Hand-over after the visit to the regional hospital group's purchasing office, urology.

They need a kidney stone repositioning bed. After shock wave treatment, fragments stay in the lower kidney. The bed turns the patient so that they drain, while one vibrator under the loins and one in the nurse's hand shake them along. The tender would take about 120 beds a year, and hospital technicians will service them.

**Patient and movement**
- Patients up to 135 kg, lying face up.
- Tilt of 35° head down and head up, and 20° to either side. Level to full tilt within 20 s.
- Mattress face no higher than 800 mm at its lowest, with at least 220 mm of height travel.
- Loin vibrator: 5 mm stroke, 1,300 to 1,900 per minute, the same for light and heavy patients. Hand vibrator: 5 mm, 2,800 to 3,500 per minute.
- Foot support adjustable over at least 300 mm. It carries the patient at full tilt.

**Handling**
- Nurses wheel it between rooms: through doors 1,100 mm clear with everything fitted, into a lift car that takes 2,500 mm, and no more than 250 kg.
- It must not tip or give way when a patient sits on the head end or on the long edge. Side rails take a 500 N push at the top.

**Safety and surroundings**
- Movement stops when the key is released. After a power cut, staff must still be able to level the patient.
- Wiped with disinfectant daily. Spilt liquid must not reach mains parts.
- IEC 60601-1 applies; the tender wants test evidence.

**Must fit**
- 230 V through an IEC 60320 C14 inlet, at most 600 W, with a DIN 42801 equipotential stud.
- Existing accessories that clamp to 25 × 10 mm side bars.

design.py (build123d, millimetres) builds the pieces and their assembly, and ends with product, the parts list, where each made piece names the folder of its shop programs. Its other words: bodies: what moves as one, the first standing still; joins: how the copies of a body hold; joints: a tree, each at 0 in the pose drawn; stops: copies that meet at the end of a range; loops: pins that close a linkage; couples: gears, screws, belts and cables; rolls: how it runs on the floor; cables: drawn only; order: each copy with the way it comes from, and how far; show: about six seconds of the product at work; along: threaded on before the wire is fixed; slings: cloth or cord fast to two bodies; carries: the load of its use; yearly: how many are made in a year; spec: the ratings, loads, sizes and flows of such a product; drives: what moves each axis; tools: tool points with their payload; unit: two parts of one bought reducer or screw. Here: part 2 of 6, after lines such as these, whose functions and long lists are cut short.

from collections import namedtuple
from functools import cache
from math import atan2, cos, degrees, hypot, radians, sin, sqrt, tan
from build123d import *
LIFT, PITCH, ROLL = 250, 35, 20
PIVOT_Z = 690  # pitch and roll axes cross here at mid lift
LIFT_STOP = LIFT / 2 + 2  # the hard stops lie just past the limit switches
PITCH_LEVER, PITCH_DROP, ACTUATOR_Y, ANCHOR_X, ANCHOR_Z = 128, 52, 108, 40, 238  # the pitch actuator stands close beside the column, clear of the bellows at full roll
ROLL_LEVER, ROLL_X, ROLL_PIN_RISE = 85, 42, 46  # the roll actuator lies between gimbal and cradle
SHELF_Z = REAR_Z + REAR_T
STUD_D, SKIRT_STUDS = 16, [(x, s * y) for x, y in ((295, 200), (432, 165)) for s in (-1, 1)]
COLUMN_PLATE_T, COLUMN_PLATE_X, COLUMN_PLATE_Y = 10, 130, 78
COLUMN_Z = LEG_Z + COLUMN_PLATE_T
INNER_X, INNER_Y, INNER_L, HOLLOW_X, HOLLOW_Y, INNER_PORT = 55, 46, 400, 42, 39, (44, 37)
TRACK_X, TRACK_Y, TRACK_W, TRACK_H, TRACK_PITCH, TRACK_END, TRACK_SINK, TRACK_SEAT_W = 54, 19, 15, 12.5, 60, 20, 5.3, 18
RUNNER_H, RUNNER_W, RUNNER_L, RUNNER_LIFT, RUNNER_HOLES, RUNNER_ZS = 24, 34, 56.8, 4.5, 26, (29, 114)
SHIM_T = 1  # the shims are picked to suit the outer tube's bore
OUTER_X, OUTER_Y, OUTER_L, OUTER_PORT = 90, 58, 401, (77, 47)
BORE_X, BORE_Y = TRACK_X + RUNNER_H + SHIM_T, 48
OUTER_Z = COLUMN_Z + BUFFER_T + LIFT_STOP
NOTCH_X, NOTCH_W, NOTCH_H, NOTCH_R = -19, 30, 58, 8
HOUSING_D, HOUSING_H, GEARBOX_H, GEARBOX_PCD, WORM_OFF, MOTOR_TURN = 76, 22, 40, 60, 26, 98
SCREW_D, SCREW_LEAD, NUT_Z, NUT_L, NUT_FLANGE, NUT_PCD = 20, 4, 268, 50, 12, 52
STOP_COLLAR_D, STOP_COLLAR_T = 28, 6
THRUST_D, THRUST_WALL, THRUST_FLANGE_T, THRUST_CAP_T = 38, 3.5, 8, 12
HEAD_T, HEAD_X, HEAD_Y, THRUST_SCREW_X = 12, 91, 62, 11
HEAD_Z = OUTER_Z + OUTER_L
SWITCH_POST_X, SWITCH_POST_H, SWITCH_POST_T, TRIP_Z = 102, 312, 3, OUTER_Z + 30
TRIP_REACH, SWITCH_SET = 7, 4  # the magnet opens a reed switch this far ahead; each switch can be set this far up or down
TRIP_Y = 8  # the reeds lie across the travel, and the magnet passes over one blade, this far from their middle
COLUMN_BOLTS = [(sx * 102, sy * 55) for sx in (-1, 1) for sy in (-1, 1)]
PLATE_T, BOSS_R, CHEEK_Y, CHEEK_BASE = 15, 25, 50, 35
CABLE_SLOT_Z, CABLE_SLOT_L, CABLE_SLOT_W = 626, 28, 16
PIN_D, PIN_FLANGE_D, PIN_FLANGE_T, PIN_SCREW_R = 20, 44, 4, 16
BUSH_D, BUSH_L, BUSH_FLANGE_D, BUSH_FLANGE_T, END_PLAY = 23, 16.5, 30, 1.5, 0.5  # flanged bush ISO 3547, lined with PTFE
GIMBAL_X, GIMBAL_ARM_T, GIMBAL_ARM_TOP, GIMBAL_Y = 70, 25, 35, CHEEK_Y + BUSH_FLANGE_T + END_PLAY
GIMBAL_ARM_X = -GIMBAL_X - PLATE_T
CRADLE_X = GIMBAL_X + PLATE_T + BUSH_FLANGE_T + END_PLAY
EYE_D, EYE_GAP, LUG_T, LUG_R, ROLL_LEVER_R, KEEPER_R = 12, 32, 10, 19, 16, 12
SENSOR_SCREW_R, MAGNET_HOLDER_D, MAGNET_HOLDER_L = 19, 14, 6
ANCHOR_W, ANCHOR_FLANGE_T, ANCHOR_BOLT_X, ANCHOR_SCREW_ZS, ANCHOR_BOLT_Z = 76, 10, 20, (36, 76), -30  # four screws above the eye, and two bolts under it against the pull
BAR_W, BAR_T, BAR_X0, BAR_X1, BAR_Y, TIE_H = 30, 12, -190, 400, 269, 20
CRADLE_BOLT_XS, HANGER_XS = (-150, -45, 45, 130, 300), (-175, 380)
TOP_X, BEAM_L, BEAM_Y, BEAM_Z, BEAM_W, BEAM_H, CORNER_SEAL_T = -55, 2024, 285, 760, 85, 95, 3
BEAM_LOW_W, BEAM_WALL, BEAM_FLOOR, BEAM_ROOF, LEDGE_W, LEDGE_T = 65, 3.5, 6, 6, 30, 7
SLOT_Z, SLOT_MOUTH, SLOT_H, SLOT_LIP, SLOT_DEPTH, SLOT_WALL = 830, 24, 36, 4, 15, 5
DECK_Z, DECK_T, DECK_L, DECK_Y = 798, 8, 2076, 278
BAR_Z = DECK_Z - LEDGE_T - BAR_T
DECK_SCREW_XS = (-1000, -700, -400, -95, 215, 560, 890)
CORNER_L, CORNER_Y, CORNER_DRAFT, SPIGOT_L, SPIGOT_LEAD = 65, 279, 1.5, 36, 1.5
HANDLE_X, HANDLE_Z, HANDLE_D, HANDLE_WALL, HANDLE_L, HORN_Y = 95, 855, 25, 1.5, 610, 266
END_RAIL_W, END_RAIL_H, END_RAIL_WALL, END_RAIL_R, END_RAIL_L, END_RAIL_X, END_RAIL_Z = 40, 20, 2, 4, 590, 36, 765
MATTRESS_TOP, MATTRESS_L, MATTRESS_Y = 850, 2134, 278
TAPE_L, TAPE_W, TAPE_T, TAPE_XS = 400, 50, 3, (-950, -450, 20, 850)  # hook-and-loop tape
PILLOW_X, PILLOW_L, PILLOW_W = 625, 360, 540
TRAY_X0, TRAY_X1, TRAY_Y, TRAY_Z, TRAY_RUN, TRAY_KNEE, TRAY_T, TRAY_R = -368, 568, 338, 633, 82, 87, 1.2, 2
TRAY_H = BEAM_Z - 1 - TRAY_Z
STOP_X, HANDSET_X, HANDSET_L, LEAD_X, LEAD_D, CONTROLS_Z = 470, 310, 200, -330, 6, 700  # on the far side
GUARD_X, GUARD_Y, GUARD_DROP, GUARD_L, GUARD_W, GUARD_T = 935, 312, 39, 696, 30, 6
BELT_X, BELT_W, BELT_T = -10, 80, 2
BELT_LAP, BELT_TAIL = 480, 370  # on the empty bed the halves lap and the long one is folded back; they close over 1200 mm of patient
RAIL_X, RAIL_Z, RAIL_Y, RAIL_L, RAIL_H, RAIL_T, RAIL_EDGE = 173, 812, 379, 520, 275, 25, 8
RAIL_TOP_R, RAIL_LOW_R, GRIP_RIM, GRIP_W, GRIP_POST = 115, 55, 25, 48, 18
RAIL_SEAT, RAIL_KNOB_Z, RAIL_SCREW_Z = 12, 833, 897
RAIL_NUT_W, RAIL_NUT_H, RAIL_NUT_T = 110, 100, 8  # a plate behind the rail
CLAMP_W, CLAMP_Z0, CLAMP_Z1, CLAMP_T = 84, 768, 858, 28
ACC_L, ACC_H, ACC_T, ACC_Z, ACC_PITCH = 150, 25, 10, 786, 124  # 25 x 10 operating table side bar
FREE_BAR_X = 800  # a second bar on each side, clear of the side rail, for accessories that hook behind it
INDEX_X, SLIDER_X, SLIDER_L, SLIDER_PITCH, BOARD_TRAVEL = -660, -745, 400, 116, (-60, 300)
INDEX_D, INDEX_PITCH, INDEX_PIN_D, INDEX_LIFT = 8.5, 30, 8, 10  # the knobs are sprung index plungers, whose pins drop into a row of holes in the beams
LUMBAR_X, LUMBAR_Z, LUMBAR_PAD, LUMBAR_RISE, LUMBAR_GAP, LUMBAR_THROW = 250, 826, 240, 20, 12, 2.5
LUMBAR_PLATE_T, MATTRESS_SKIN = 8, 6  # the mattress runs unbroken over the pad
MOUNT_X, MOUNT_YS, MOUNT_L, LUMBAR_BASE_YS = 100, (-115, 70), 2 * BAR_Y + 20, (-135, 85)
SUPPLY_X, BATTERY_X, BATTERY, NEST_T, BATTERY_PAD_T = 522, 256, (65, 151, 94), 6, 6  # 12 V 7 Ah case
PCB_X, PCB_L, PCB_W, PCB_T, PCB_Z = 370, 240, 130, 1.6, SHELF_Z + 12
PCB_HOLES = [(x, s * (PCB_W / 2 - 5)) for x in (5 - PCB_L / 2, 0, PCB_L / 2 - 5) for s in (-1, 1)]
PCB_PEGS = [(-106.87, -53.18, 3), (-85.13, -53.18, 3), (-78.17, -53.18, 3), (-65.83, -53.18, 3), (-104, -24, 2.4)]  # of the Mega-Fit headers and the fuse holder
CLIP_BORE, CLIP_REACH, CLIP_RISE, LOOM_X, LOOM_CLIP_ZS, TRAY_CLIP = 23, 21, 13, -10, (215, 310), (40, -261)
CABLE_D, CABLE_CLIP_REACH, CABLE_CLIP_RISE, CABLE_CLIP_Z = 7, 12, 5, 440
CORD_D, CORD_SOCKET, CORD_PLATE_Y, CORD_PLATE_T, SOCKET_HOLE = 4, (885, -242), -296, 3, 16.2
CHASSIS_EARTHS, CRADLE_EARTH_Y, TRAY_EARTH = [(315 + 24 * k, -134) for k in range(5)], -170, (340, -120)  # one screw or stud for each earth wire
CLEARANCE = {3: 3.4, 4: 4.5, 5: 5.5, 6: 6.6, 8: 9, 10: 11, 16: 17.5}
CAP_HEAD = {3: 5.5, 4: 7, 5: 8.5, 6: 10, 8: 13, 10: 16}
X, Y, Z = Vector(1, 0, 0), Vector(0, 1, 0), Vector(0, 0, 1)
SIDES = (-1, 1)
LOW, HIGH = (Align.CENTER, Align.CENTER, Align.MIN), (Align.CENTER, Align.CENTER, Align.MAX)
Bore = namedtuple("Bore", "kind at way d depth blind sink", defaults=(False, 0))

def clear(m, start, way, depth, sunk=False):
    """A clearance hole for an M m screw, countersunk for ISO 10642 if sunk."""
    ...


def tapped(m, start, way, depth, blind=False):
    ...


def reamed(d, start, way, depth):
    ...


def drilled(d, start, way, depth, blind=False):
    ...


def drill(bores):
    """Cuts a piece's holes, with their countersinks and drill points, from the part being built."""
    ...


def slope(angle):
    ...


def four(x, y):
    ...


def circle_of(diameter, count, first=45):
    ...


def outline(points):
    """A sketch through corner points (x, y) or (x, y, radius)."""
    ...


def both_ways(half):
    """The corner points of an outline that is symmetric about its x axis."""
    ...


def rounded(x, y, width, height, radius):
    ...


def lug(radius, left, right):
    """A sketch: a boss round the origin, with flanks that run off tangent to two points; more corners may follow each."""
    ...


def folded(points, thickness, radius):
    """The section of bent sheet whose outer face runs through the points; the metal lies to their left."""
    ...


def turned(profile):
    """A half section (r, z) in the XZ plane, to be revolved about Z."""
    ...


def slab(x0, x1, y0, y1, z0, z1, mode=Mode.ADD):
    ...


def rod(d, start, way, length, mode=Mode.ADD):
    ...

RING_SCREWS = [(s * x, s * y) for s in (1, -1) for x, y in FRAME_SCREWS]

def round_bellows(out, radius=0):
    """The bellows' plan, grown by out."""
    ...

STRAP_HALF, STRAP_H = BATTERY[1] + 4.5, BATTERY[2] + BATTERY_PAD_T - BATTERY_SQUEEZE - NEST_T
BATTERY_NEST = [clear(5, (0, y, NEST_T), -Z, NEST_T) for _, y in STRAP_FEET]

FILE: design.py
def make_battery_nest():
    with BuildPart() as nest:
        with BuildSketch():
            RectangleRounded(BATTERY[0] + 15, 2 * (STRAP_HALF + 27), 6)
            RectangleRounded(BATTERY[0] + 0.6, 2 * BATTERY[1] + 0.8, 3, mode=Mode.SUBTRACT)
        extrude(amount=NEST_T)
        drill(BATTERY_NEST)
    return nest.part


def make_standoff():
    height = PCB_Z - SHELF_Z
    with BuildPart() as standoff:
        with BuildSketch():
            RegularPolygon(2.75, 6, major_radius=False)
        extrude(amount=height)
        rod(3, (0, 0, 0), -Z, 6)
        rod(3, (0, 0, height), -Z, 7, Mode.SUBTRACT)
    return standoff.part


def make_controller_board():
    with BuildPart() as board:
        with BuildSketch():
            Rectangle(PCB_L, PCB_W)
            with Locations(PCB_HOLES):
                Circle(1.6, mode=Mode.SUBTRACT)
            for x, y, d in PCB_PEGS:
                with Locations((x, y)):
                    Circle(d / 2, mode=Mode.SUBTRACT)
        extrude(amount=PCB_T)
    return board.part


# ---------------------------------------------------------------- Lifting column
GEARBOX_SCREWS = circle_of(GEARBOX_PCD, 4, 45 + MOTOR_TURN)
SPIGOT_D, POST_SCREWS = 44, [(SWITCH_POST_X + 18, s * 12) for s in SIDES]
COLUMN_PLATE = [*(clear(10, (x, y, COLUMN_PLATE_T), -Z, COLUMN_PLATE_T) for x, y in COLUMN_BOLTS),
                *(clear(10, (x, y, 0), Z, COLUMN_PLATE_T, True) for x, y in four(*INNER_PORT)),
                *(tapped(m, (x, y, COLUMN_PLATE_T), -Z, COLUMN_PLATE_T) for m, places in ((6, GEARBOX_SCREWS), (5, POST_SCREWS)) for x, y in places)]


def make_column_plate():
    with BuildPart() as plate:
        with BuildSketch():
            RectangleRounded(2 * COLUMN_PLATE_X, 2 * COLUMN_PLATE_Y, 8)
            Circle(SPIGOT_D / 2 + 0.15, mode=Mode.SUBTRACT)
        extrude(amount=COLUMN_PLATE_T)
        drill(COLUMN_PLATE)
    return plate.part


def tube_section(outer, inner, port):
    """An extruded tube with a screw port in each corner."""
    with BuildSketch() as hollow:
        add(outline(inner))
        with Locations(four(*port)):
            Circle(9.5, mode=Mode.SUBTRACT)
    with BuildSketch() as section:
        add(outline(outer))
        add(hollow.sketch.faces().sort_by(SortBy.AREA)[-1], mode=Mode.SUBTRACT)
        with Locations(four(*port)):
            Circle(8.5 / 2, mode=Mode.SUBTRACT)
    return section.sketch


TRACK_ZS = range(TRACK_END, INNER_L, TRACK_PITCH)
INNER_TUBE = [*(tapped(4, (s * TRACK_X, t * TRACK_Y, z), -s * X, TRACK_X - HOLLOW_X) for s, t in four(1, 1) for z in TRACK_ZS),
              *(tapped(10, (x, y, 0), Z, 22, True) for x, y in four(*INNER_PORT))]


def motor_notch(y):
    """The notch for the gearmotor in a tube's foot, on its near face."""
    left, right = NOTCH_X - NOTCH_W / 2, NOTCH_X + NOTCH_W / 2
    return Plane.XZ.offset(y) * outline([(left, -10), (right, -10), (right, NOTCH_H, NOTCH_R), (left, NOTCH_H, NOTCH_R)])


def inner_section():
    return tube_section(both_ways([(INNER_X, INNER_Y, 6), (-INNER_X, INNER_Y, 6)]), both_ways([(HOLLOW_X, HOLLOW_Y), (-HOLLOW_X, HOLLOW_Y)]), INNER_PORT)


def make_inner_tube():  # each rail lies against the inner shoulder of its seat
    shoulder = TRACK_Y - TRACK_W / 2
    with BuildPart() as tube:
        extrude(inner_section(), INNER_L)
        for s, t in four(1, 1):
            slab(s * TRACK_X, s * INNER_X, t * shoulder, t * (shoulder + TRACK_SEAT_W), 0, INNER_L, Mode.SUBTRACT)
        extrude(motor_notch(INNER_Y), HOLLOW_Y - INNER_Y - 1, mode=Mode.SUBTRACT)
        drill(INNER_TUBE)
    return tube.part


TRACK = [clear(4, (z, 0, TRACK_H - TRACK_SINK), -Z, TRACK_H - TRACK_SINK) for z in TRACK_ZS]
RUNNER = [tapped(4, (x, y, RUNNER_H), -Z, 6) for x, y in four(RUNNER_HOLES / 2, RUNNER_HOLES / 2)]
GUIDE_SHIM = [clear(4, (z + hole.at.X, hole.at.Y, SHIM_T), -Z, SHIM_T) for z in RUNNER_ZS for hole in RUNNER]


def make_guide_rail():
    with BuildPart() as rail:
        slab(0, INNER_L, -TRACK_W / 2, TRACK_W / 2, 0, TRACK_H)
        for s in SIDES:  # raceways
            slab(0, INNER_L, s * (TRACK_W / 2 - 1.5), s * TRACK_W / 2, 6, 10, Mode.SUBTRACT)
        drill([*TRACK, *(drilled(7.5, hole.at, Z, TRACK_SINK) for hole in TRACK)])
    return rail.part


def make_guide_block():
    half, play = RUNNER_L / 2, 0.02
    with BuildPart() as block:
        slab(-half, half, -RUNNER_W / 2, RUNNER_W / 2, RUNNER_LIFT, RUNNER_H)
        slab(-half, half, -TRACK_W / 2 - 0.5, TRACK_W / 2 + 0.5, 0, TRACK_H + 0.5, Mode.SUBTRACT)
        for s in SIDES:
            slab(-half, half, s * (TRACK_W / 2 - 1.5 + play), s * (TRACK_W / 2 + 1), 6 + play, 10 - play)
        drill(RUNNER)
    return block.part


def make_guide_shim():
    with BuildPart() as shim:
        extrude(rounded(sum(RUNNER_ZS) / 2, 0, RUNNER_ZS[1] - RUNNER_ZS[0] + RUNNER_L, RUNNER_W, 2), SHIM_T)
        drill(GUIDE_SHIM)
    return shim.part


TRIP_D, TRIP_T, RUNNER_SINK = 10, 3, 4.5
LOOM_CLIPS = [(LOOM_X + CLIP_REACH, -OUTER_Y, z) for z in LOOM_CLIP_ZS]
CABLE_CLIP = (-OUTER_X, 0, CABLE_CLIP_Z - OUTER_Z)
RUNNER_POCKETS = [Bore("flat", Vector(s * OUTER_X, t * TRACK_Y + hole.at.Y, hole.at.X), -s * X, 8, RUNNER_SINK) for s, t in four(1, 1) for hole in GUIDE_SHIM]
RUNNER_SCREWS = [clear(4, pocket.at + pocket.way * RUNNER_SINK, pocket.way, OUTER_X - BORE_X - RUNNER_SINK) for pocket in RUNNER_POCKETS]
OUTER_TUBE = [*(tapped(10, (x, y, OUTER_L), -Z, 22, True) for x, y in four(*OUTER_PORT)),
              *(tapped(8, (ANCHOR_X + s * ANCHOR_BOLT_X, OUTER_Y, ANCHOR_Z - OUTER_Z + z), -Y, OUTER_Y - BORE_Y) for s in SIDES for z in (*ANCHOR_SCREW_ZS, ANCHOR_BOLT_Z)),
              *(tapped(5, place, Y, OUTER_Y - BORE_Y) for place in LOOM_CLIPS), tapped(5, CABLE_CLIP, X, OUTER_X - BORE_X)]
TRIP_POCKET = Bore("flat", Vector(OUTER_X, TRIP_Y, TRIP_Z - OUTER_Z), -X, TRIP_D + 0.1, TRIP_T)


def outer_section():
    return tube_section(both_ways([(OUTER_X, OUTER_Y, 12), (-OUTER_X, OUTER_Y, 12)]), both_ways([(BORE_X, BORE_Y), (-BORE_X, BORE_Y)]), OUTER_PORT)


def make_outer_tube():
    with BuildPart() as tube:
        extrude(outer_section(), OUTER_L)
        extrude(motor_notch(OUTER_Y), BORE_Y - OUTER_Y - 1, mode=Mode.SUBTRACT)
        drill([*OUTER_TUBE, *RUNNER_POCKETS, *RUNNER_SCREWS, TRIP_POCKET])
    return tube.part


BEARING_BORE, BEARING_D, BEARING_W = 15, 35, 15.9  # 3202, double-row angular contact
BEARING_PROUD = 0.1  # the bearing stands above its housing: it carries the worm wheel, and the gearmotor's face holds its outer ring down
HOUSING_TOP = HOUSING_H - BEARING_PROUD
HOUSING_PROFILE = [(SPIGOT_D / 2 - 0.5, -3), (SPIGOT_D / 2, -2.5), (SPIGOT_D / 2, 0), (HOUSING_D / 2, 0), (HOUSING_D / 2, HOUSING_TOP)]
HOUSING_BORE = [(BEARING_D / 2 + 0.5, HOUSING_TOP), (BEARING_D / 2, HOUSING_TOP - 0.5), (BEARING_D / 2, HOUSING_H - BEARING_W), (15, HOUSING_H - BEARING_W), (15, -3)]
BEARING_HOUSING = [clear(6, (x, y, HOUSING_TOP), -Z, HOUSING_TOP) for x, y in circle_of(GEARBOX_PCD, 4)]
GEARBOX_Z = COLUMN_Z + HOUSING_H


def make_bearing_housing():
    with BuildPart() as housing:
        revolve(turned(HOUSING_PROFILE + HOUSING_BORE))
        drill(BEARING_HOUSING)
    return housing.part


def make_lift_motor():
    with BuildPart() as motor:
        Cylinder(HOUSING_D / 2, GEARBOX_H, align=LOW)
        rod(24, (24, WORM_OFF, GEARBOX_H / 2), -X, 92)
        rod(63, (-66, WORM_OFF, GEARBOX_H / 2), -X, 95)
        revolve(turned([(0, 0), (15.03, 0), (15.03, 13.9), (22, 13.9), (22, 26.1), (15.03, 26.1), (15.03, GEARBOX_H), (0, GEARBOX_H)]), mode=Mode.SUBTRACT)
        drill([clear(6, (x, y, GEARBOX_H), -Z, GEARBOX_H) for x, y in circle_of(GEARBOX_PCD, 4)])
    return motor.part


DRIVE_FLAT, LIFT_SCREW_L = 6, NUT_Z + NUT_L + LIFT_STOP - GEARBOX_Z
SCREW_SEAT_L = 14  # the journal ends inside the bearing, so that the lock nut bears on the inner ring
LIFT_SCREW = [tapped(8, (0, 0, LIFT_SCREW_L), -Z, 18, True)]
STOP_COLLAR = [clear(8, (0, 0, STOP_COLLAR_T), -Z, STOP_COLLAR_T, True)]


def make_worm_wheel():  # the gearmotor's hollow output shaft, 15 mm with a flat; it is clamped between the screw's shoulder and the bearing
    bore = BEARING_BORE / 2 + 0.01
    with BuildPart() as wheel:
        revolve(turned([(bore, 0), (10.5, 0), (10.5, 0.5), (15, 0.5), (15, 14), (21.5, 14), (21.5, 26), (15, 26), (15, GEARBOX_H), (bore, GEARBOX_H)]))
        slab(DRIVE_FLAT + 0.01, 9, -5, 5, 0, GEARBOX_H)
    return wheel.part


def make_lift_screw():  # Tr20x4; its journal lies under the thread's root of 15.5, and the nut runs on from either end
    with BuildPart() as screw:
        revolve(turned([(0, -26), (6, -26), (6, -SCREW_SEAT_L), (BEARING_BORE / 2, -SCREW_SEAT_L), (BEARING_BORE / 2, GEARBOX_H), (SCREW_D / 2, GEARBOX_H),
                        (SCREW_D / 2, LIFT_SCREW_L), (0, LIFT_SCREW_L)]))
        slab(DRIVE_FLAT, 9, -9, 9, -SCREW_SEAT_L, GEARBOX_H, Mode.SUBTRACT)
        drill(LIFT_SCREW)
    return screw.part


def make_stop_collar():
    with BuildPart() as collar:
        Cylinder(STOP_COLLAR_D / 2, STOP_COLLAR_T, align=LOW)
        drill(STOP_COLLAR)
    return collar.part


NUT_SCREWS = circle_of(NUT_PCD, 4)


def make_lift_nut():
    with BuildPart() as nut:
        revolve(turned([(SCREW_D / 2 + 0.1, 0), (32, 0), (32, NUT_FLANGE), (15.3, NUT_FLANGE), (15.3, NUT_L), (SCREW_D / 2 + 0.1, NUT_L)]))
        drill([clear(5, (x, y, NUT_FLANGE), -Z, NUT_FLANGE) for x, y in NUT_SCREWS])
    return nut.part


THRUST_Z = NUT_Z + NUT_FLANGE + THRUST_FLANGE_T
THRUST_L = HEAD_Z - THRUST_CAP_T - THRUST_Z
THRUST_FLANGE = [tapped(5, (x, y, THRUST_FLANGE_T), -Z, THRUST_FLANGE_T) for x, y in NUT_SCREWS]
THRUST_CAP = [tapped(8, (s * THRUST_SCREW_X, 0, THRUST_CAP_T), -Z, THRUST_CAP_T) for s in SIDES]  # two screws, to bear the nut's torque


def make_thrust_flange():
    with BuildPart() as flange:
        with BuildSketch():
            Circle(34)
            Circle(THRUST_D / 2 - THRUST_WALL, mode=Mode.SUBTRACT)
        extrude(amount=THRUST_FLANGE_T)
        drill(THRUST_FLANGE)
    return flange.part


def make_thrust_tube():
    with BuildPart() as tube:
        with BuildSketch():
            Circle(THRUST_D / 2)
            Circle(THRUST_D / 2 - THRUST_WALL, mode=Mode.SUBTRACT)
        extrude(amount=THRUST_L)
    return tube.part


def make_thrust_cap():
    with BuildPart() as cap:
        Cylinder(25, THRUST_CAP_T, align=LOW)
        drill(THRUST_CAP)
    return cap.part


LIMIT_ZS = [TRIP_Z + s * (LIFT / 2 + TRIP_REACH) - COLUMN_Z for s in SIDES]
LIMIT_SWITCH = [tapped(3, (s * 10, 0, 0), Z, 8) for s in SIDES]
SWITCH_POST_W, SWITCH_POST_R = 44, 3
SWITCH_POST_FOLDS = [(0, SWITCH_POST_H), (0, 0), (27, 0)]
SWITCH_POST = [clear(5, (x - SWITCH_POST_X, y, SWITCH_POST_T), -Z, SWITCH_POST_T) for x, y in POST_SCREWS]
SWITCH_SLOTS = [clear(3, (SWITCH_POST_T, hole.at.X, z), -X, SWITCH_POST_T) for z in LIMIT_ZS for hole in LIMIT_SWITCH]


def make_switch_post():
    with BuildPart() as post:
        extrude(Plane.XZ * folded(SWITCH_POST_FOLDS, SWITCH_POST_T, SWITCH_POST_R), SWITCH_POST_W / 2, both=True)
        with BuildSketch(Plane.YZ):
            with Locations([(slot.at.Y, slot.at.Z) for slot in SWITCH_SLOTS]):
                SlotCenterToCenter(2 * SWITCH_SET, CLEARANCE[3], rotation=90)
        extrude(amount=SWITCH_POST_T, mode=Mode.SUBTRACT)
        drill(SWITCH_POST)
    return post.part


def make_limit_switch():
    with BuildPart() as switch:
        Box(30, 16, 8, align=LOW)
        drill(LIMIT_SWITCH)
    return switch.part


def make_clip(bore, reach, rise):
    with BuildPart() as clip:
        with BuildSketch(Plane.XZ):
            add(outline([(-reach, 0), (6, 0), (6, 2), (-reach, 2)]))
            with Locations((-reach, rise)):
                Circle(rise - 0.1)
                Circle(bore / 2, mode=Mode.SUBTRACT)
        extrude(amount=6, both=True)
        drill([clear(5, (0, 0, 2), -Z, 2)])
    return clip.part


ANCHOR_BACK, ANCHOR_OUT = OUTER_Y - ACTUATOR_Y, EYE_GAP / 2 + LUG_T
ANCHOR_SCREWS = [clear(8, (s * ANCHOR_BOLT_X, ANCHOR_BACK + ANCHOR_FLANGE_T, z), -Y, ANCHOR_FLANGE_T, True) for s in SIDES for z in ANCHOR_SCREW_ZS]
ANCHOR_BOLTS = [clear(8, (s * ANCHOR_BOLT_X, ANCHOR_OUT, ANCHOR_BOLT_Z), -Y, ANCHOR_OUT - ANCHOR_BACK) for s in SIDES]
ANCHOR = [reamed(EYE_D, (0, ANCHOR_OUT, 0), -Y, ANCHOR_OUT - ANCHOR_BACK), tapped(5, (KEEPER_R, ANCHOR_OUT, 0), -Y, LUG_T), *ANCHOR_SCREWS, *ANCHOR_BOLTS]


def anchor_section():
    flange, gap = ANCHOR_BACK + ANCHOR_FLANGE_T, EYE_GAP / 2
    return outline([(ANCHOR_BACK, -40, 1), (ANCHOR_OUT, -40, 2), (ANCHOR_OUT, LUG_R, 2), (gap, LUG_R, 2), (gap, -20, 3), (-gap, -20, 3), (-gap, LUG_R, 2),
                    (flange, LUG_R, 5), (flange, 92, 2), (ANCHOR_BACK, 92, 1)])


def make_anchor():
    with BuildPart() as anchor:
        extrude(Plane.YZ * anchor_section(), ANCHOR_W / 2, both=True)
        drill(ANCHOR)
    return anchor.part


# ---------------------------------------------------------------- Column head and cardan
HEAD_PLATE = [*(clear(8, (s * THRUST_SCREW_X, 0, HEAD_T), -Z, HEAD_T, True) for s in SIDES), *(clear(10, (x, y, HEAD_T), -Z, HEAD_T, True) for x, y in four(*OUTER_PORT))]


def make_head_plate():
    with BuildPart() as plate:
        with BuildSketch():
            RectangleRounded(2 * HEAD_X, 2 * HEAD_Y, 12)
        extrude(amount=HEAD_T)
        drill(HEAD_PLATE)
    return plate.part


BUSH_SEAT = [reamed(BUSH_D, (0, 0, PLATE_T), -Z, PLATE_T)]
SENSOR_SEAT = [*BUSH_SEAT, *(tapped(4, (s * SENSOR_SCREW_R, 0, PLATE_T), -Z, PLATE_T) for s in SIDES)]
PIN_SEAT = [reamed(PIN_D, (0, 0, PLATE_T), -Z, PLATE_T), *(tapped(5, (s * PIN_SCREW_R, 0, PLATE_T), -Z, PLATE_T) for s in SIDES)]
EYE_SEAT, LEVER_SEAT = ([reamed(EYE_D, (0, 0, LUG_T), -Z, LUG_T), tapped(5, (x, y, LUG_T), -Z, LUG_T)] for x, y in ((KEEPER_R, 0), (0, -KEEPER_R)))
GIMBAL_ARM = [reamed(BUSH_D, (0, 0, GIMBAL_ARM_T), -Z, GIMBAL_ARM_T)]


def make_cheek():  # the angle sensors' cables leave by its slot
    foot = HEAD_Z + HEAD_T - PIVOT_Z
    with BuildPart() as cheek:
        with BuildSketch():
            add(lug(BOSS_R, [(-CHEEK_BASE, foot)], [(CHEEK_BASE, foot)]))
            with Locations((0, CABLE_SLOT_Z - PIVOT_Z)):
                SlotOverall(CABLE_SLOT_L, CABLE_SLOT_W, mode=Mode.SUBTRACT)
        extrude(amount=PLATE_T)
        drill(SENSOR_SEAT)
    return cheek.part


def make_edge_trim():  # lines that slot
    with BuildPart() as trim:
        for z, depth, grow in ((-1.5, 1.5, 2), (0, PLATE_T, 0), (PLATE_T, 1.5, 2)):
            with BuildSketch(Plane.XY.offset(z)):
                SlotOverall(CABLE_SLOT_L + grow, CABLE_SLOT_W + grow)
                SlotOverall(CABLE_SLOT_L - 4, CABLE_SLOT_W - 4, mode=Mode.SUBTRACT)
            extrude(amount=depth)
    return trim.part


def make_gimbal_side():
    with BuildPart() as side:
        slab(GIMBAL_ARM_X + GIMBAL_ARM_T, GIMBAL_X, -BOSS_R, BOSS_R, 0, PLATE_T)
        drill(PIN_SEAT)
    return side.part


GIMBAL_END_Y = GIMBAL_Y + PLATE_T + 8


def make_gimbal_end():
    with BuildPart() as end:
        with BuildSketch():
            RectangleRounded(2 * GIMBAL_END_Y, 2 * BOSS_R, 3)
        extrude(amount=PLATE_T)
        drill(SENSOR_SEAT)
    return end.part


def make_gimbal_arm():
    reach = ACTUATOR_Y + EYE_GAP / 2 + LUG_T + 7
    with BuildPart() as arm:
        extrude(outline([(-GIMBAL_END_Y, -BOSS_R, 3), (reach, -BOSS_R, 3), (reach, GIMBAL_ARM_TOP, 3), (-GIMBAL_END_Y, GIMBAL_ARM_TOP, 3)]), GIMBAL_ARM_T)
        drill(GIMBAL_ARM)
    return arm.part


def make_pitch_lug():  # it is welded to the arm's face and underside
    face, under = GIMBAL_ARM_X + PITCH_LEVER, PITCH_DROP - BOSS_R
    with BuildPart() as plate:
        extrude(lug(LUG_R, [(face, under + 30), (face, under), (face + GIMBAL_ARM_T, under)], [(face + GIMBAL_ARM_T, 0)]), LUG_T)
        drill(EYE_SEAT)
    return plate.part


def make_roll_lever():  # it stands across both gimbal sides
    foot, half = BOSS_R - ROLL_LEVER, GIMBAL_Y + PLATE_T - 5
    with BuildPart() as plate:
        extrude(lug(ROLL_LEVER_R, [(-half, foot + 10), (-half, foot)], [(half, foot), (half, foot + 10)]), LUG_T)
        drill(LEVER_SEAT)
    return plate.part


def make_pivot_bush():
    bore, foot = PIN_D / 2 + 0.01, BUSH_FLANGE_T - BUSH_L
    with BuildPart() as bush:
        revolve(turned([(bore, foot), (BUSH_D / 2 - 0.3, foot), (BUSH_D / 2 + 0.025, foot + 0.8), (BUSH_D / 2 + 0.025, 0), (BUSH_FLANGE_D / 2, 0), (BUSH_FLANGE_D / 2, BUSH_FLANGE_T),
                        (bore, BUSH_FLANGE_T)]))
    return bush.part


def headed(d, length, head_d, head_t):
    """The outside of a flanged pin whose head bears on z = 0."""
    return [(d / 2 - 1, -length), (d / 2, 1 - length), (d / 2, 0), (head_d / 2, 0), (head_d / 2, head_t - 0.5), (head_d / 2 - 0.5, head_t)]


PIN_L, EYE_PIN_L, EYE_HEAD_T = 31, 54, 3
PIN_GROUND = PIN_D - 0.04  # f7 once plated, the shaft of an ISO 3547 bush
PIN_PROFILE, EYE_PIN_PROFILE = headed(PIN_GROUND, PIN_L, PIN_FLANGE_D, PIN_FLANGE_T), headed(EYE_D - 0.04, EYE_PIN_L, 34, EYE_HEAD_T)
PIVOT_PIN = [clear(5, (s * PIN_SCREW_R, 0, PIN_FLANGE_T), -Z, PIN_FLANGE_T) for s in SIDES]
MAGNET_POCKET = Bore("flat", Vector(0, 0, -PIN_L), Z, MAGNET_HOLDER_D, MAGNET_HOLDER_L)
EYE_PIN = [clear(5, (KEEPER_R, 0, EYE_HEAD_T), -Z, EYE_HEAD_T)]


def make_pivot_pin():  # the pocket in its tip takes an angle sensor's magnet, whose brass holder keeps it 4 mm from the steel
    with BuildPart() as pin:
        revolve(turned([(0, -PIN_L), *PIN_PROFILE, (0, PIN_FLANGE_T)]))
        drill([*PIVOT_PIN, MAGNET_POCKET])
    return pin.part


def make_eye_pin():
    with BuildPart() as pin:
        revolve(turned([(0, -EYE_PIN_L), *EYE_PIN_PROFILE, (0, EYE_HEAD_T)]))
        drill(EYE_PIN)
    return pin.part


def make_angle_sensor():
    with BuildPart() as sensor:
        with BuildSketch():
            SlotOverall(48, 14)
        extrude(amount=3)
        Cylinder(14, 11, align=LOW)
        drill([clear(4, (s * SENSOR_SCREW_R, 0, 3), -Z, 3) for s in SIDES])
    return sensor.part


ROD_D, ROD_SEAT, PISTON_L = 28, 115, 12
Casing = namedtuple("Casing", "length width radius motor_off motor_d tube_d")
PITCH_CASING, ROLL_CASING = Casing(148, 76, 34, 72, 66, 46), Casing(128, 59, 26, 64, 56, 42)


def eye(way, pin):
    """An actuator's eye at the origin, for a pin along X or Y, on a neck toward way."""
    width = EYE_GAP - 0.6
    rod(30, -pin * width / 2, pin, width)
    slab(-10, 10, -10, 10, 0, way * 50)
    rod(EYE_D + 0.05, -pin * width / 2, pin, width, Mode.SUBTRACT)


def make_actuator(casing, closed, stroke, pin):
    with BuildPart() as case:
        with BuildSketch(Plane.XY.offset(48)):
            with Locations((-casing.motor_off / 2, 0)):
                RectangleRounded(casing.length, casing.width, casing.radius)
        extrude(amount=70)
        fillet(case.edges().filter_by(Plane.XY), 5)
        rod(casing.motor_d, (-casing.motor_off, 0, 110), Z, 95)
        rod(casing.tube_d, (0, 0, 110), Z, closed - 155)
        eye(1, pin)
        rod(ROD_D + 0.1, (0, 0, ROD_SEAT), Z, closed, Mode.SUBTRACT)
        rod(34.1, (0, 0, ROD_SEAT), Z, stroke + PISTON_L, Mode.SUBTRACT)
    return case.part


def make_actuator_rod(closed, pin):
    with BuildPart() as push_rod:
        rod(ROD_D, (0, 0, -34), -Z, closed - ROD_SEAT - 34)
        rod(34, (0, 0, ROD_SEAT - closed), Z, PISTON_L)
        eye(-1, pin)
    return push_rod.part


# ---------------------------------------------------------------- Cradle
CRADLE_LOW, BAR_IN = 66, BAR_Y - BAR_W / 2


def make_cradle_plate():
    top, seat = DECK_Z - 1 - PIVOT_Z, BAR_Z - PIVOT_Z
    flank = [(60, 40, 30), (135, CRADLE_LOW, 60), (BAR_Y + BAR_W / 2, CRADLE_LOW, 2), (BAR_Y + BAR_W / 2, seat), (BAR_IN, seat), (BAR_IN, top - 6), (BAR_IN - 6, top)]
    with BuildPart() as plate:
        extrude(lug(BOSS_R, [(-p[0], *p[1:]) for p in flank], flank[::-1]), PLATE_T)
        drill(PIN_SEAT)
    return plate.part


def make_cradle_tie():  # under the far cradle bar, from plate to plate; it carries the roll lugs
    with BuildPart() as tie:
        Box(2 * CRADLE_X, BAR_W, TIE_H, align=LOW)
    return tie.part


def make_roll_lug():
    root = BAR_Z - TIE_H - PIVOT_Z - ROLL_PIN_RISE
    with BuildPart() as plate:
        extrude(lug(LUG_R, [(-BAR_W / 2, root)], [(BAR_W / 2, root)]), LUG_T)
        drill(EYE_SEAT)
    return plate.part


CRADLE_BAR = [tapped(8, (x, 0, BAR_T), -Z, BAR_T) for x in CRADLE_BOLT_XS] + [drilled(8, (x, 0, BAR_T), -Z, BAR_T) for x in DECK_SCREW_XS if BAR_X0 < x < BAR_X1]
MOUNT_BAR = [*(tapped(8, (y, 0, BAR_T), -Z, BAR_T) for y in MOUNT_YS), tapped(5, (CRADLE_EARTH_Y, 0, BAR_T), -Z, BAR_T)]


def make_cradle_bar():
    with BuildPart() as bar:
        slab(BAR_X0, BAR_X1, -BAR_W / 2, BAR_W / 2, 0, BAR_T)
        drill(CRADLE_BAR)
    return bar.part


def make_mount_bar():  # across, under both cradle bars
    with BuildPart() as bar:
        Box(MOUNT_L, BAR_W, BAR_T, align=LOW)
        drill(MOUNT_BAR)
    return bar.part


HANGER_L = BAR_Z - TRAY_Z - TRAY_T
TRAY_HANGER = [tapped(5, (0, 0, 0), Z, 12, True)]


def make_tray_hanger():
    with BuildPart() as hanger:
        Cylinder(STUD_D / 2, HANGER_L, align=LOW)
        drill(TRAY_HANGER)
    return hanger.part


# ---------------------------------------------------------------- Top
BEAM_X0, BEAM_X1 = TOP_X - BEAM_L / 2, TOP_X + BEAM_L / 2
END_X0, END_X1 = BEAM_X0 - CORNER_SEAL_T, BEAM_X1 + CORNER_SEAL_T
SLOT_FLOOR, CORNER_SCREW = BEAM_W - SLOT_DEPTH, (-20, 47)
ACC_XS, FREE_XS = ([middle + s * ACC_PITCH / 2 for s in SIDES] for middle in (RAIL_X, FREE_BAR_X))
SLIDE_STOP_XS = [SLIDER_X + travel + s * (SLIDER_L + CAP_HEAD[4]) / 2 for s, travel in zip(SIDES, BOARD_TRAVEL)]
INDEX_XS = range(INDEX_X + BOARD_TRAVEL[0], INDEX_X + BOARD_TRAVEL[1] + 1, INDEX_PITCH)
BELT_SCREW_XS, BELT_Y = [BELT_X + s * 25 for s in SIDES], 320
CORD_PLATE_XS = (-10, 10)


def beam_holes(side):
    ledge, out = DECK_Z - BEAM_Z, side * Y
    return [*(clear(8, (x, side * (BAR_Y - BEAM_Y), ledge), -Z, LEDGE_T, True) for x in CRADLE_BOLT_XS),
            *(tapped(5, (x, side * (BAR_Y - BEAM_Y), ledge), -Z, LEDGE_T) for x in DECK_SCREW_XS),
            *(clear(6, (x, side * CORNER_SCREW[1], 0), Z, BEAM_FLOOR) for x in (END_X0 - CORNER_SCREW[0], END_X1 + CORNER_SCREW[0])),
            tapped(5, (GUARD_X, side * (GUARD_Y - BEAM_Y), 0), Z, BEAM_FLOOR),
            *(clear(8, (x, side * BEAM_LOW_W, ACC_Z - BEAM_Z), -out, BEAM_WALL) for x in ACC_XS + FREE_XS),
            *(clear(5, (x, side * BEAM_LOW_W, ACC_Z - BEAM_Z), -out, BEAM_WALL) for x in (RAIL_X, FREE_BAR_X)),
            *(tapped(4, (x, side * SLOT_FLOOR, SLOT_Z - BEAM_Z), -out, SLOT_WALL) for x in SLIDE_STOP_XS),
            *(drilled(INDEX_D, (x, side * SLOT_FLOOR, SLOT_Z - BEAM_Z), -out, SLOT_WALL) for x in INDEX_XS),
            *(tapped(5, (x, side * (BELT_Y - BEAM_Y), BEAM_H), -Z, BEAM_ROOF) for x in BELT_SCREW_XS),
            *(tapped(5, (CORD_SOCKET[0] + x, CORD_PLATE_Y + BEAM_Y, 0), Z, BEAM_FLOOR) for x in CORD_PLATE_XS if side < 0)]


def beam_section():
    slot, ledge, lip = SLOT_Z - BEAM_Z, DECK_Z - BEAM_Z, BEAM_W - SLOT_LIP
    mouth, room, inside = SLOT_MOUTH / 2, SLOT_H / 2, BEAM_LOW_W - BEAM_WALL
    with BuildSketch() as section:
        add(outline([(0, 0, 2), (BEAM_LOW_W, 0, 5), (BEAM_LOW_W, 43, 2), (BEAM_W, 47, 2), (BEAM_W, slot - mouth, 1), (lip, slot - mouth, 1), (lip, slot - room), (SLOT_FLOOR, slot - room),
                     (SLOT_FLOOR, slot + room), (lip, slot + room), (lip, slot + mouth, 1), (BEAM_W, slot + mouth, 1), (BEAM_W, BEAM_H, 5), (0, BEAM_H, 4),
                     (0, ledge, 1), (-LEDGE_W, ledge, 1), (-LEDGE_W, ledge - LEDGE_T, 1), (0, ledge - LEDGE_T, 0.5)]))
        add(outline([(BEAM_WALL, BEAM_FLOOR, 1), (inside, BEAM_FLOOR, 1), (inside, 46, 1), (SLOT_FLOOR - SLOT_WALL, 49, 1), (SLOT_FLOOR - SLOT_WALL, BEAM_H - BEAM_ROOF, 1),
                     (BEAM_WALL, BEAM_H - BEAM_ROOF, 1)]), mode=Mode.SUBTRACT)
    return section.sketch


def make_side_beam(side):
    section = Plane.YZ.offset(BEAM_X0) * beam_section()
    with BuildPart() as beam:
        extrude(section if side > 0 else section.mirror(Plane.XZ), BEAM_L, dir=X)
        drill(beam_holes(side))
    return beam.part


CORNER_ROWS = [(0, CORNER_L - 5, 346, 18), (20, CORNER_L - 2, 348, 19), (40, CORNER_L + 1, 351, 20), (58, 72, 358, 24), (72, 82, 365, 30), (84, 94, 368, 37), (BEAM_H, 104, 369, 40)]  # height, reach, side, corner radius
HORN, HORN_R, HANDLE_SOCKET = (HANDLE_X, HORN_Y, HANDLE_Z - BEAM_Z), 16, HANDLE_D + 0.2
SPIGOT_Y, CORE_Y, CORE_Z = BEAM_Y + BEAM_LOW_W / 2, BEAM_Y + 33, 53
SPIGOT_W, SPIGOT_H = BEAM_LOW_W - 2 * BEAM_WALL, BEAM_H - BEAM_ROOF - BEAM_FLOOR  # the beam's hollow
CORNER = {s: [tapped(6, (CORNER_SCREW[0], s * (BEAM_Y + CORNER_SCREW[1]), BEAM_FLOOR + 0.2), Z, 11, True)] for s in SIDES}


@cache
def corner_body():
    lean = [(BEAM_H - row[0]) * slope(CORNER_DRAFT) for row in CORNER_ROWS]
    with BuildPart() as body:
        loft([Plane.XY.offset(z) * outline([(d - 6, CORNER_Y + d), (x, CORNER_Y + d), (x, y, r), (d - 6, y)]) for d, (z, x, y, r) in zip(lean, CORNER_ROWS)])
        revolve(Pos(HORN) * outline([(0, 0), (HORN_R - 0.5, 1, 2), (HORN_R, 16), (HORN_R, 56, 40), (7, 84, 7), (0, 84.5)]), Axis(HORN, Y))
    return body.part

def spigot():
    return Plane.YZ * rounded(SPIGOT_Y, BEAM_FLOOR + SPIGOT_H / 2, SPIGOT_W - 0.4, SPIGOT_H - 0.4, 3)


def corner_core():
    with BuildPart() as core:
        extrude(Plane.YZ.offset(-SPIGOT_L - 8) * rounded(CORE_Y, CORE_Z, 40, 54, 10), SPIGOT_L + 58)
        fillet(core.faces().sort_by(Axis.X)[-1].edges(), 8)
    return core.part


def rail_socket():
    return Plane.XZ.offset(-END_RAIL_L / 2 - 0.5) * rounded(END_RAIL_X, END_RAIL_Z - BEAM_Z + END_RAIL_H / 2, END_RAIL_W + 0.4, END_RAIL_H + 0.4, END_RAIL_R + 0.4)


@cache
def make_corner(side):
    with BuildPart() as corner:
        add(corner_body())
        split(bisect_by=Plane.YZ)
        extrude(spigot(), SPIGOT_L, dir=-X)
        chamfer(corner.faces().sort_by(Axis.X)[0].edges(), SPIGOT_LEAD)
        add(corner_core(), mode=Mode.SUBTRACT)
        rod(HANDLE_SOCKET, Vector(HORN) - Y, Y, HANDLE_L / 2 + 1.5 - HORN_Y, Mode.SUBTRACT)
        extrude(rail_socket(), 20, dir=-Y, mode=Mode.SUBTRACT)
        drill(CORNER[1])
        if side < 0:
            mirror(about=Plane.XZ, mode=Mode.REPLACE)
    return corner.part


def corner_seal():
    with BuildSketch() as sketch:
        add(outline([(0, 0, 2), (BEAM_LOW_W, 0, 5), (BEAM_LOW_W, 43, 2), (BEAM_W, 47, 2), (BEAM_W, BEAM_H, 5), (0, BEAM_H, 4)]))
        add(rounded(BEAM_LOW_W / 2, BEAM_FLOOR + SPIGOT_H / 2, SPIGOT_W, SPIGOT_H, 3), mode=Mode.SUBTRACT)
    return sketch.sketch


def make_corner_seal():
    with BuildPart() as seal:
        extrude(corner_seal(), CORNER_SEAL_T)
    return seal.part


def make_handle():
    with BuildPart() as handle:
        with BuildSketch():
            Circle(HANDLE_D / 2)
            Circle(HANDLE_D / 2 - HANDLE_WALL, mode=Mode.SUBTRACT)
        extrude(amount=HANDLE_L / 2, both=True)
    return handle.part


def make_end_rail():
    with BuildPart() as rail:
        with BuildSketch():
            RectangleRounded(END_RAIL_W, END_RAIL_H, END_RAIL_R)
            RectangleRounded(END_RAIL_W - 2 * END_RAIL_WALL, END_RAIL_H - 2 * END_RAIL_WALL, END_RAIL_R - END_RAIL_WALL, mode=Mode.SUBTRACT)
        extrude(amount=END_RAIL_L / 2, both=True)
    return rail.part


DECK = [clear(5, (x, s * BAR_Y, DECK_T), -Z, DECK_T, True) for x in DECK_SCREW_XS for s in SIDES]
PAD_OPENING = LUMBAR_PAD + 2 * LUMBAR_GAP


def make_deck():
    with BuildPart() as deck:
        with BuildSketch():
            with Locations((TOP_X, 0)):
                RectangleRounded(DECK_L, 2 * DECK_Y, 10)
            with Locations((LUMBAR_X, 0)):
                RectangleRounded(PAD_OPENING, PAD_OPENING, 25, mode=Mode.SUBTRACT)
        extrude(amount=DECK_T)
        drill(DECK)
    return deck.part


MATTRESS_Z = DECK_Z + DECK_T


def pad_room(grow):
    """The room for the lumbar pad under the mattress' skin, or grown by that skin the hump over it."""
    with BuildPart() as room:
        with BuildSketch():
            with Locations((LUMBAR_X, 0)):
                RectangleRounded(PAD_OPENING + 2 * grow, PAD_OPENING + 2 * grow, 34 + grow)
        extrude(amount=MATTRESS_TOP + LUMBAR_RISE - MATTRESS_SKIN + grow - MATTRESS_Z, taper=2)
        fillet(room.edges().group_by(Axis.Z)[-1], 25 + grow)
    return room.part


def tape_recess(x):
    with BuildSketch() as sketch:
        with Locations((x, 0)):
            RectangleRounded(TAPE_W + 4, TAPE_L + 4, 2)
    extrude(sketch.sketch, TAPE_T, mode=Mode.SUBTRACT)


def make_tape():
    with BuildPart() as tape:
        Box(TAPE_W, TAPE_L, TAPE_T, align=LOW)
    return tape.part


def make_mattress():
    lip = (MATTRESS_L - DECK_L) / 2 - 1
    with BuildPart() as mattress:
        with BuildSketch():
            with Locations((TOP_X, 0)):
                Rectangle(MATTRESS_L, 2 * MATTRESS_Y)
        extrude(amount=MATTRESS_TOP - MATTRESS_Z, taper=2)
        fillet(mattress.edges().group_by(Axis.Z)[-1], 10)
        with BuildSketch():  # a lip at each end comes down over the deck to the end rail
            with Locations([(TOP_X + s * (MATTRESS_L - lip) / 2, 0) for s in SIDES]):
                Rectangle(lip, 2 * MATTRESS_Y)
        extrude(amount=END_RAIL_Z + END_RAIL_H - MATTRESS_Z, taper=2)
        add(pad_room(MATTRESS_SKIN))
        add(pad_room(0), mode=Mode.SUBTRACT)
        for x in TAPE_XS:
            tape_recess(x)
    return mattress.part


PILLOW_CREST = [(0, 0), (6, 92, 55), (100, 128, 70), (205, 62, 120), (PILLOW_L - 3, 64, 42), (PILLOW_L, 0)]


def make_pillow():
    with BuildPart() as pillow:
        extrude(Plane.XZ * outline(PILLOW_CREST), PILLOW_W / 2, both=True)
        fillet([edge for edge in pillow.faces().filter_by(Axis.Y).edges() if edge.center().Z > 1], 30)
        tape_recess(PILLOW_L / 2)
    return pillow.part


def make_belt():
    rise = BEAM_Z + BEAM_H - MATTRESS_TOP
    half = [(BELT_Y + 14, rise), (BEAM_Y - 3, rise), (BEAM_Y - 45, 0)]
    with BuildPart() as belt:
        extrude(Plane.YZ * folded([*((-y, z) for y, z in half), *half[::-1]], BELT_T, 10), BELT_W / 2, both=True)
        slab(-BELT_W / 2, BELT_W / 2, -BELT_LAP / 2, BELT_LAP / 2, BELT_T, 2 * BELT_T)
        slab(-BELT_W / 2, BELT_W / 2, BELT_LAP / 2 - BELT_TAIL, BELT_LAP / 2, 2 * BELT_T, 3 * BELT_T)
        drill([clear(5, (x - BELT_X, s * BELT_Y, rise + BELT_T), -Z, BELT_T) for x in BELT_SCREW_XS for s in SIDES])
    return belt.part


BELT_PLATE = [clear(5, (x - BELT_X, 0, 3), -Z, 3) for x in BELT_SCREW_XS]


def make_belt_plate():
    with BuildPart() as plate:
        with BuildSketch():
            RectangleRounded(BELT_W, 22, 6)
        extrude(amount=3)
        drill(BELT_PLATE)
    return plate.part


TRAY_SLOPE = degrees(atan2(TRAY_KNEE, TRAY_RUN))
TRAY_BEND = TRAY_T + TRAY_R
TRAY_RELIEF, TRAY_WING = 1.5, 7  # the corner reliefs, and the height from which walls and ends close the corner
TRAY_INSET = TRAY_BEND * slope(TRAY_SLOPE / 2) + TRAY_RELIEF
TRAY_SIDE = [(TRAY_X0 + TRAY_INSET, TRAY_BEND), (TRAY_X1 - TRAY_INSET, TRAY_BEND), (TRAY_X1 - TRAY_INSET, TRAY_WING), (TRAY_X1 + TRAY_WING * TRAY_RUN / TRAY_KNEE, TRAY_WING),
             (TRAY_X1 + TRAY_RUN, TRAY_KNEE), (TRAY_X1 + TRAY_RUN, TRAY_H), (TRAY_X0 - TRAY_RUN, TRAY_H), (TRAY_X0 - TRAY_RUN, TRAY_KNEE),
             (TRAY_X0 - TRAY_WING * TRAY_RUN / TRAY_KNEE, TRAY_WING), (TRAY_X0 + TRAY_INSET, TRAY_WING)]
TRAY_FOLDS = [TRAY_SIDE[6], TRAY_SIDE[7], (TRAY_X0, 0), (TRAY_X1, 0), TRAY_SIDE[4], TRAY_SIDE[5]]
TRAY_END_Y = TRAY_Y - TRAY_T - 0.4
TRAY_OPENING = round_bellows(-3, 10)
TRAY_FLOOR_HOLES = [(x, y, 5) for x, y in RING_SCREWS] + [(x, s * BAR_Y, 6) for x in HANGER_XS for s in SIDES] + [(*TRAY_CLIP, CLEARANCE[5]), (*TRAY_EARTH, 5)]
TRAY_WALL_HOLES = [(STOP_X, CONTROLS_Z - TRAY_Z, 22.3), (LEAD_X, CONTROLS_Z - TRAY_Z, SOCKET_HOLE)]


def make_tray():
    with BuildPart() as tray:
        extrude(Plane.XZ * folded(TRAY_FOLDS, TRAY_T, TRAY_R), TRAY_Y - TRAY_BEND - TRAY_RELIEF, both=True)
        for end in ([*TRAY_FOLDS[:2], TRAY_SIDE[8]], [TRAY_SIDE[3], *TRAY_FOLDS[4:]]):
            extrude(Plane.XZ * folded(end, TRAY_T, TRAY_R), TRAY_END_Y, both=True)
        across = folded([(-TRAY_Y, TRAY_H), (-TRAY_Y, 0), (TRAY_Y, 0), (TRAY_Y, TRAY_H)], TRAY_T, TRAY_R)
        extrude(Plane.YZ.offset(TRAY_X0 + TRAY_INSET) * across, TRAY_X1 - TRAY_X0 - 2 * TRAY_INSET, dir=X)
        for y in (TRAY_Y - TRAY_T, -TRAY_Y):
            extrude(Plane.XZ.offset(-y) * outline(TRAY_SIDE), TRAY_T, dir=Y)
        extrude(outline(TRAY_OPENING), TRAY_T, mode=Mode.SUBTRACT)
        drill([*(drilled(d, (x, y, TRAY_T), -Z, TRAY_T) for x, y, d in TRAY_FLOOR_HOLES), *(drilled(d, (x, TRAY_Y, z), -Y, TRAY_T) for x, z, d in TRAY_WALL_HOLES)])
    return tray.part


def make_tray_trim():  # guards the edge of the opening under the loom
    with BuildPart() as trim:
        extrude(Plane.YZ * outline([(-6, 0), (0, 0), (0, -4), (1.4, -4), (1.4, 1.5, 1), (-6, 1.5)]), 120, both=True)
    return trim.part


def make_stop_button():  # 22 mm
    with BuildPart() as button:
        revolve(turned([(0, -42), (10, -42), (10, -12), (11, -12), (11, 0), (15, 0), (15, 8), (10, 8), (10, 16), (20, 16), (20, 26, 7), (0, 28)]))
    return button.part


HANDSET_STOP = Pos(30 - HANDSET_L / 2, 0, 20)


def make_handset():  # hold-to-run keys for up, down, four tilts, level and battery; a timer key for each vibrator
    with BuildPart() as handset:
        with BuildSketch():
            RectangleRounded(HANDSET_L, 56, 14)
        extrude(amount=20)
        fillet(handset.edges().group_by(Axis.Z)[-1], 4)
        with Locations((24, 0, 20)), GridLocations(26, 22, 5, 2):
            Cylinder(7, 1, align=LOW)
        add(HANDSET_STOP * make_handset_stop(), mode=Mode.SUBTRACT)
    return handset.part


def make_handset_stop():  # its contact block lies behind the front of the case
    with BuildPart() as button:
        revolve(turned([(0, -16), (10, -16), (10, -3), (8, -3), (8, 5), (15, 5), (15, 11, 4), (0, 12)]))
    return button.part


SOCKET_NOSE, SOCKET_TAIL, PLUG_RISE, PLUG_REACH = 10, 14, 28, 34


@cache
def make_cord_socket():  # IEC 61076-2-101, M12; it goes in from behind with its lead on, and its flange bears on z = 0
    with BuildPart() as socket:
        revolve(turned([(0, -SOCKET_TAIL), (6, -SOCKET_TAIL), (6, -4), (10, -4), (10, 0), (8, 0), (8, SOCKET_NOSE), (6, SOCKET_NOSE), (6, 2), (0, 2)]))
    return socket.part


@cache
def make_cord_plug():  # IEC 61076-2-101, M12, angled; its cord leaves along x
    with BuildPart() as cord_plug:
        revolve(turned([(0, 4), (6, 4), (6, SOCKET_NOSE), (7.5, SOCKET_NOSE), (7.5, 19), (6.5, 19), (6.5, PLUG_RISE + 7, 4), (0, PLUG_RISE + 7)]))
        rod(10, (0, 0, PLUG_RISE), X, PLUG_REACH)
    return cord_plug.part


SOCKET_PLATE = [drilled(SOCKET_HOLE, (0, 0, 0), Z, CORD_PLATE_T), *(clear(5, (x, CORD_PLATE_Y - CORD_SOCKET[1], 0), Z, CORD_PLATE_T) for x in CORD_PLATE_XS)]


def make_socket_plate():  # under the near beam
    back = CORD_PLATE_Y - CORD_SOCKET[1] - 12
    with BuildPart() as plate:
        extrude(outline([(-18, back, 4), (18, back, 4), (18, 16, 10), (-18, 16, 10)]), CORD_PLATE_T)
        drill(SOCKET_PLATE)
    return plate.part


def make_grommet(wall, nose, cord):  # it grips its cord
    bore = cord / 2 - 0.1
    with BuildPart() as grommet:
        revolve(turned([(bore, -wall - 2), (6.5, -wall - 2), (7, -wall), (6, -wall), (6, 0), (10, 0), (9, nose / 2), (6, nose), (bore, nose)]))
    return grommet.part


GUARD_BAR = [clear(5, (s * GUARD_Y, 0, GUARD_T), -Z, GUARD_T) for s in SIDES]
GUARD_POST = [clear(5, (0, 0, GUARD_DROP), -Z, GUARD_DROP)]


def make_guard_bar():
    with BuildPart() as bar:
        with BuildSketch():
            RectangleRounded(GUARD_L, GUARD_W, 8)
        extrude(amount=GUARD_T)
        drill(GUARD_BAR)
    return bar.part


def make_guard_post():
    with BuildPart() as post:
        Cylinder(STUD_D / 2, GUARD_DROP, align=LOW)
        drill(GUARD_POST)
    return post.part


# ---------------------------------------------------------------- Side rails
RAIL_OUTLINE = [(-RAIL_L / 2, 0, RAIL_LOW_R), (RAIL_L / 2, 0, RAIL_LOW_R), (RAIL_L / 2, RAIL_H, RAIL_TOP_R), (-RAIL_L / 2, RAIL_H, RAIL_TOP_R)]
RAIL_SLOTS = [(-80, 146, 100, 27), (80, 146, 100, 27), (0, 63, 76, 13)]  # x, y, length, width
RAIL_FIELD, RAIL_FIELD_DEPTH = [(-172, 112, 30), (172, 112, 30), (172, 184, 30), (-172, 184, 30)], 2
RAIL_POCKET = [(-CLAMP_W / 2 - 0.2, -20), (CLAMP_W / 2 + 0.2, -20), (CLAMP_W / 2 + 0.2, CLAMP_Z1 - RAIL_Z + 0.2, 7), (-CLAMP_W / 2 - 0.2, CLAMP_Z1 - RAIL_Z + 0.2, 7)]
SIDE_RAIL = [clear(10, (0, RAIL_KNOB_Z - RAIL_Z, RAIL_T - RAIL_SEAT), -Z, RAIL_T - RAIL_SEAT), clear(5, (0, RAIL_SCREW_Z - RAIL_Z, RAIL_T), -Z, RAIL_T)]
RAIL_NUT = [tapped(m, (0, z - RAIL_Z, RAIL_NUT_T), -Z, RAIL_NUT_T) for m, z in ((10, RAIL_KNOB_Z), (5, RAIL_SCREW_Z))]


def grip(side):
    """One of the two curved hand openings."""
    centre, radius = (side * (RAIL_L / 2 - RAIL_TOP_R), RAIL_H - RAIL_TOP_R), RAIL_TOP_R - GRIP_RIM - GRIP_W / 2
    with BuildSketch() as sketch:
        with BuildLine(mode=Mode.PRIVATE) as path:
            Line((side * (GRIP_POST + GRIP_W / 2), centre[1] + radius), (centre[0], centre[1] + radius))
            CenterArc(centre, radius, 90, -90 * side)
        make_face(path.wire().offset_2d(GRIP_W / 2).edges())
    return sketch.sketch


def make_side_rail():
    with BuildPart() as rail:
        with BuildSketch():
            add(outline(RAIL_OUTLINE))
            add([grip(s) for s in SIDES], mode=Mode.SUBTRACT)
        extrude(amount=RAIL_T)
        fillet(rail.faces().filter_by(Axis.Z).edges(), RAIL_EDGE)
        extrude(Plane.XY.offset(RAIL_T) * outline(RAIL_FIELD), -RAIL_FIELD_DEPTH, mode=Mode.SUBTRACT)
        extrude(Plane.XY.offset(RAIL_T) * outline(RAIL_POCKET), -RAIL_SEAT, mode=Mode.SUBTRACT)
        with BuildSketch():
            for x, y, length, width in RAIL_SLOTS:
                with Locations((x, y)):
                    SlotOverall(length, width)
        extrude(amount=RAIL_T, mode=Mode.SUBTRACT)
        drill(SIDE_RAIL)
    return rail.part


def make_rail_nut():  # the knob draws it against the clamp, with the rail between
    with BuildPart() as nut:
        extrude(rounded(0, RAIL_NUT_H / 2, RAIL_NUT_W, RAIL_NUT_H, 15), RAIL_NUT_T)
        drill(RAIL_NUT)
    return nut.part


CLAMP_SCREW_XS, CLAMP_GROOVE = (-33, -11, 11, 33), ACC_H + 0.4
CLAMP_OUTLINE = [(-CLAMP_W / 2, CLAMP_Z0 - ACC_Z, 3), (CLAMP_W / 2, CLAMP_Z0 - ACC_Z, 3), (CLAMP_W / 2, CLAMP_Z1 - ACC_Z, 7), (-CLAMP_W / 2, CLAMP_Z1 - ACC_Z, 7)]
RAIL_CLAMP = [clear(10, (0, RAIL_KNOB_Z - ACC_Z, 0), Z, CLAMP_T), *(tapped(6, (x, 0, ACC_T), Z, 12, True) for x in CLAMP_SCREW_XS)]
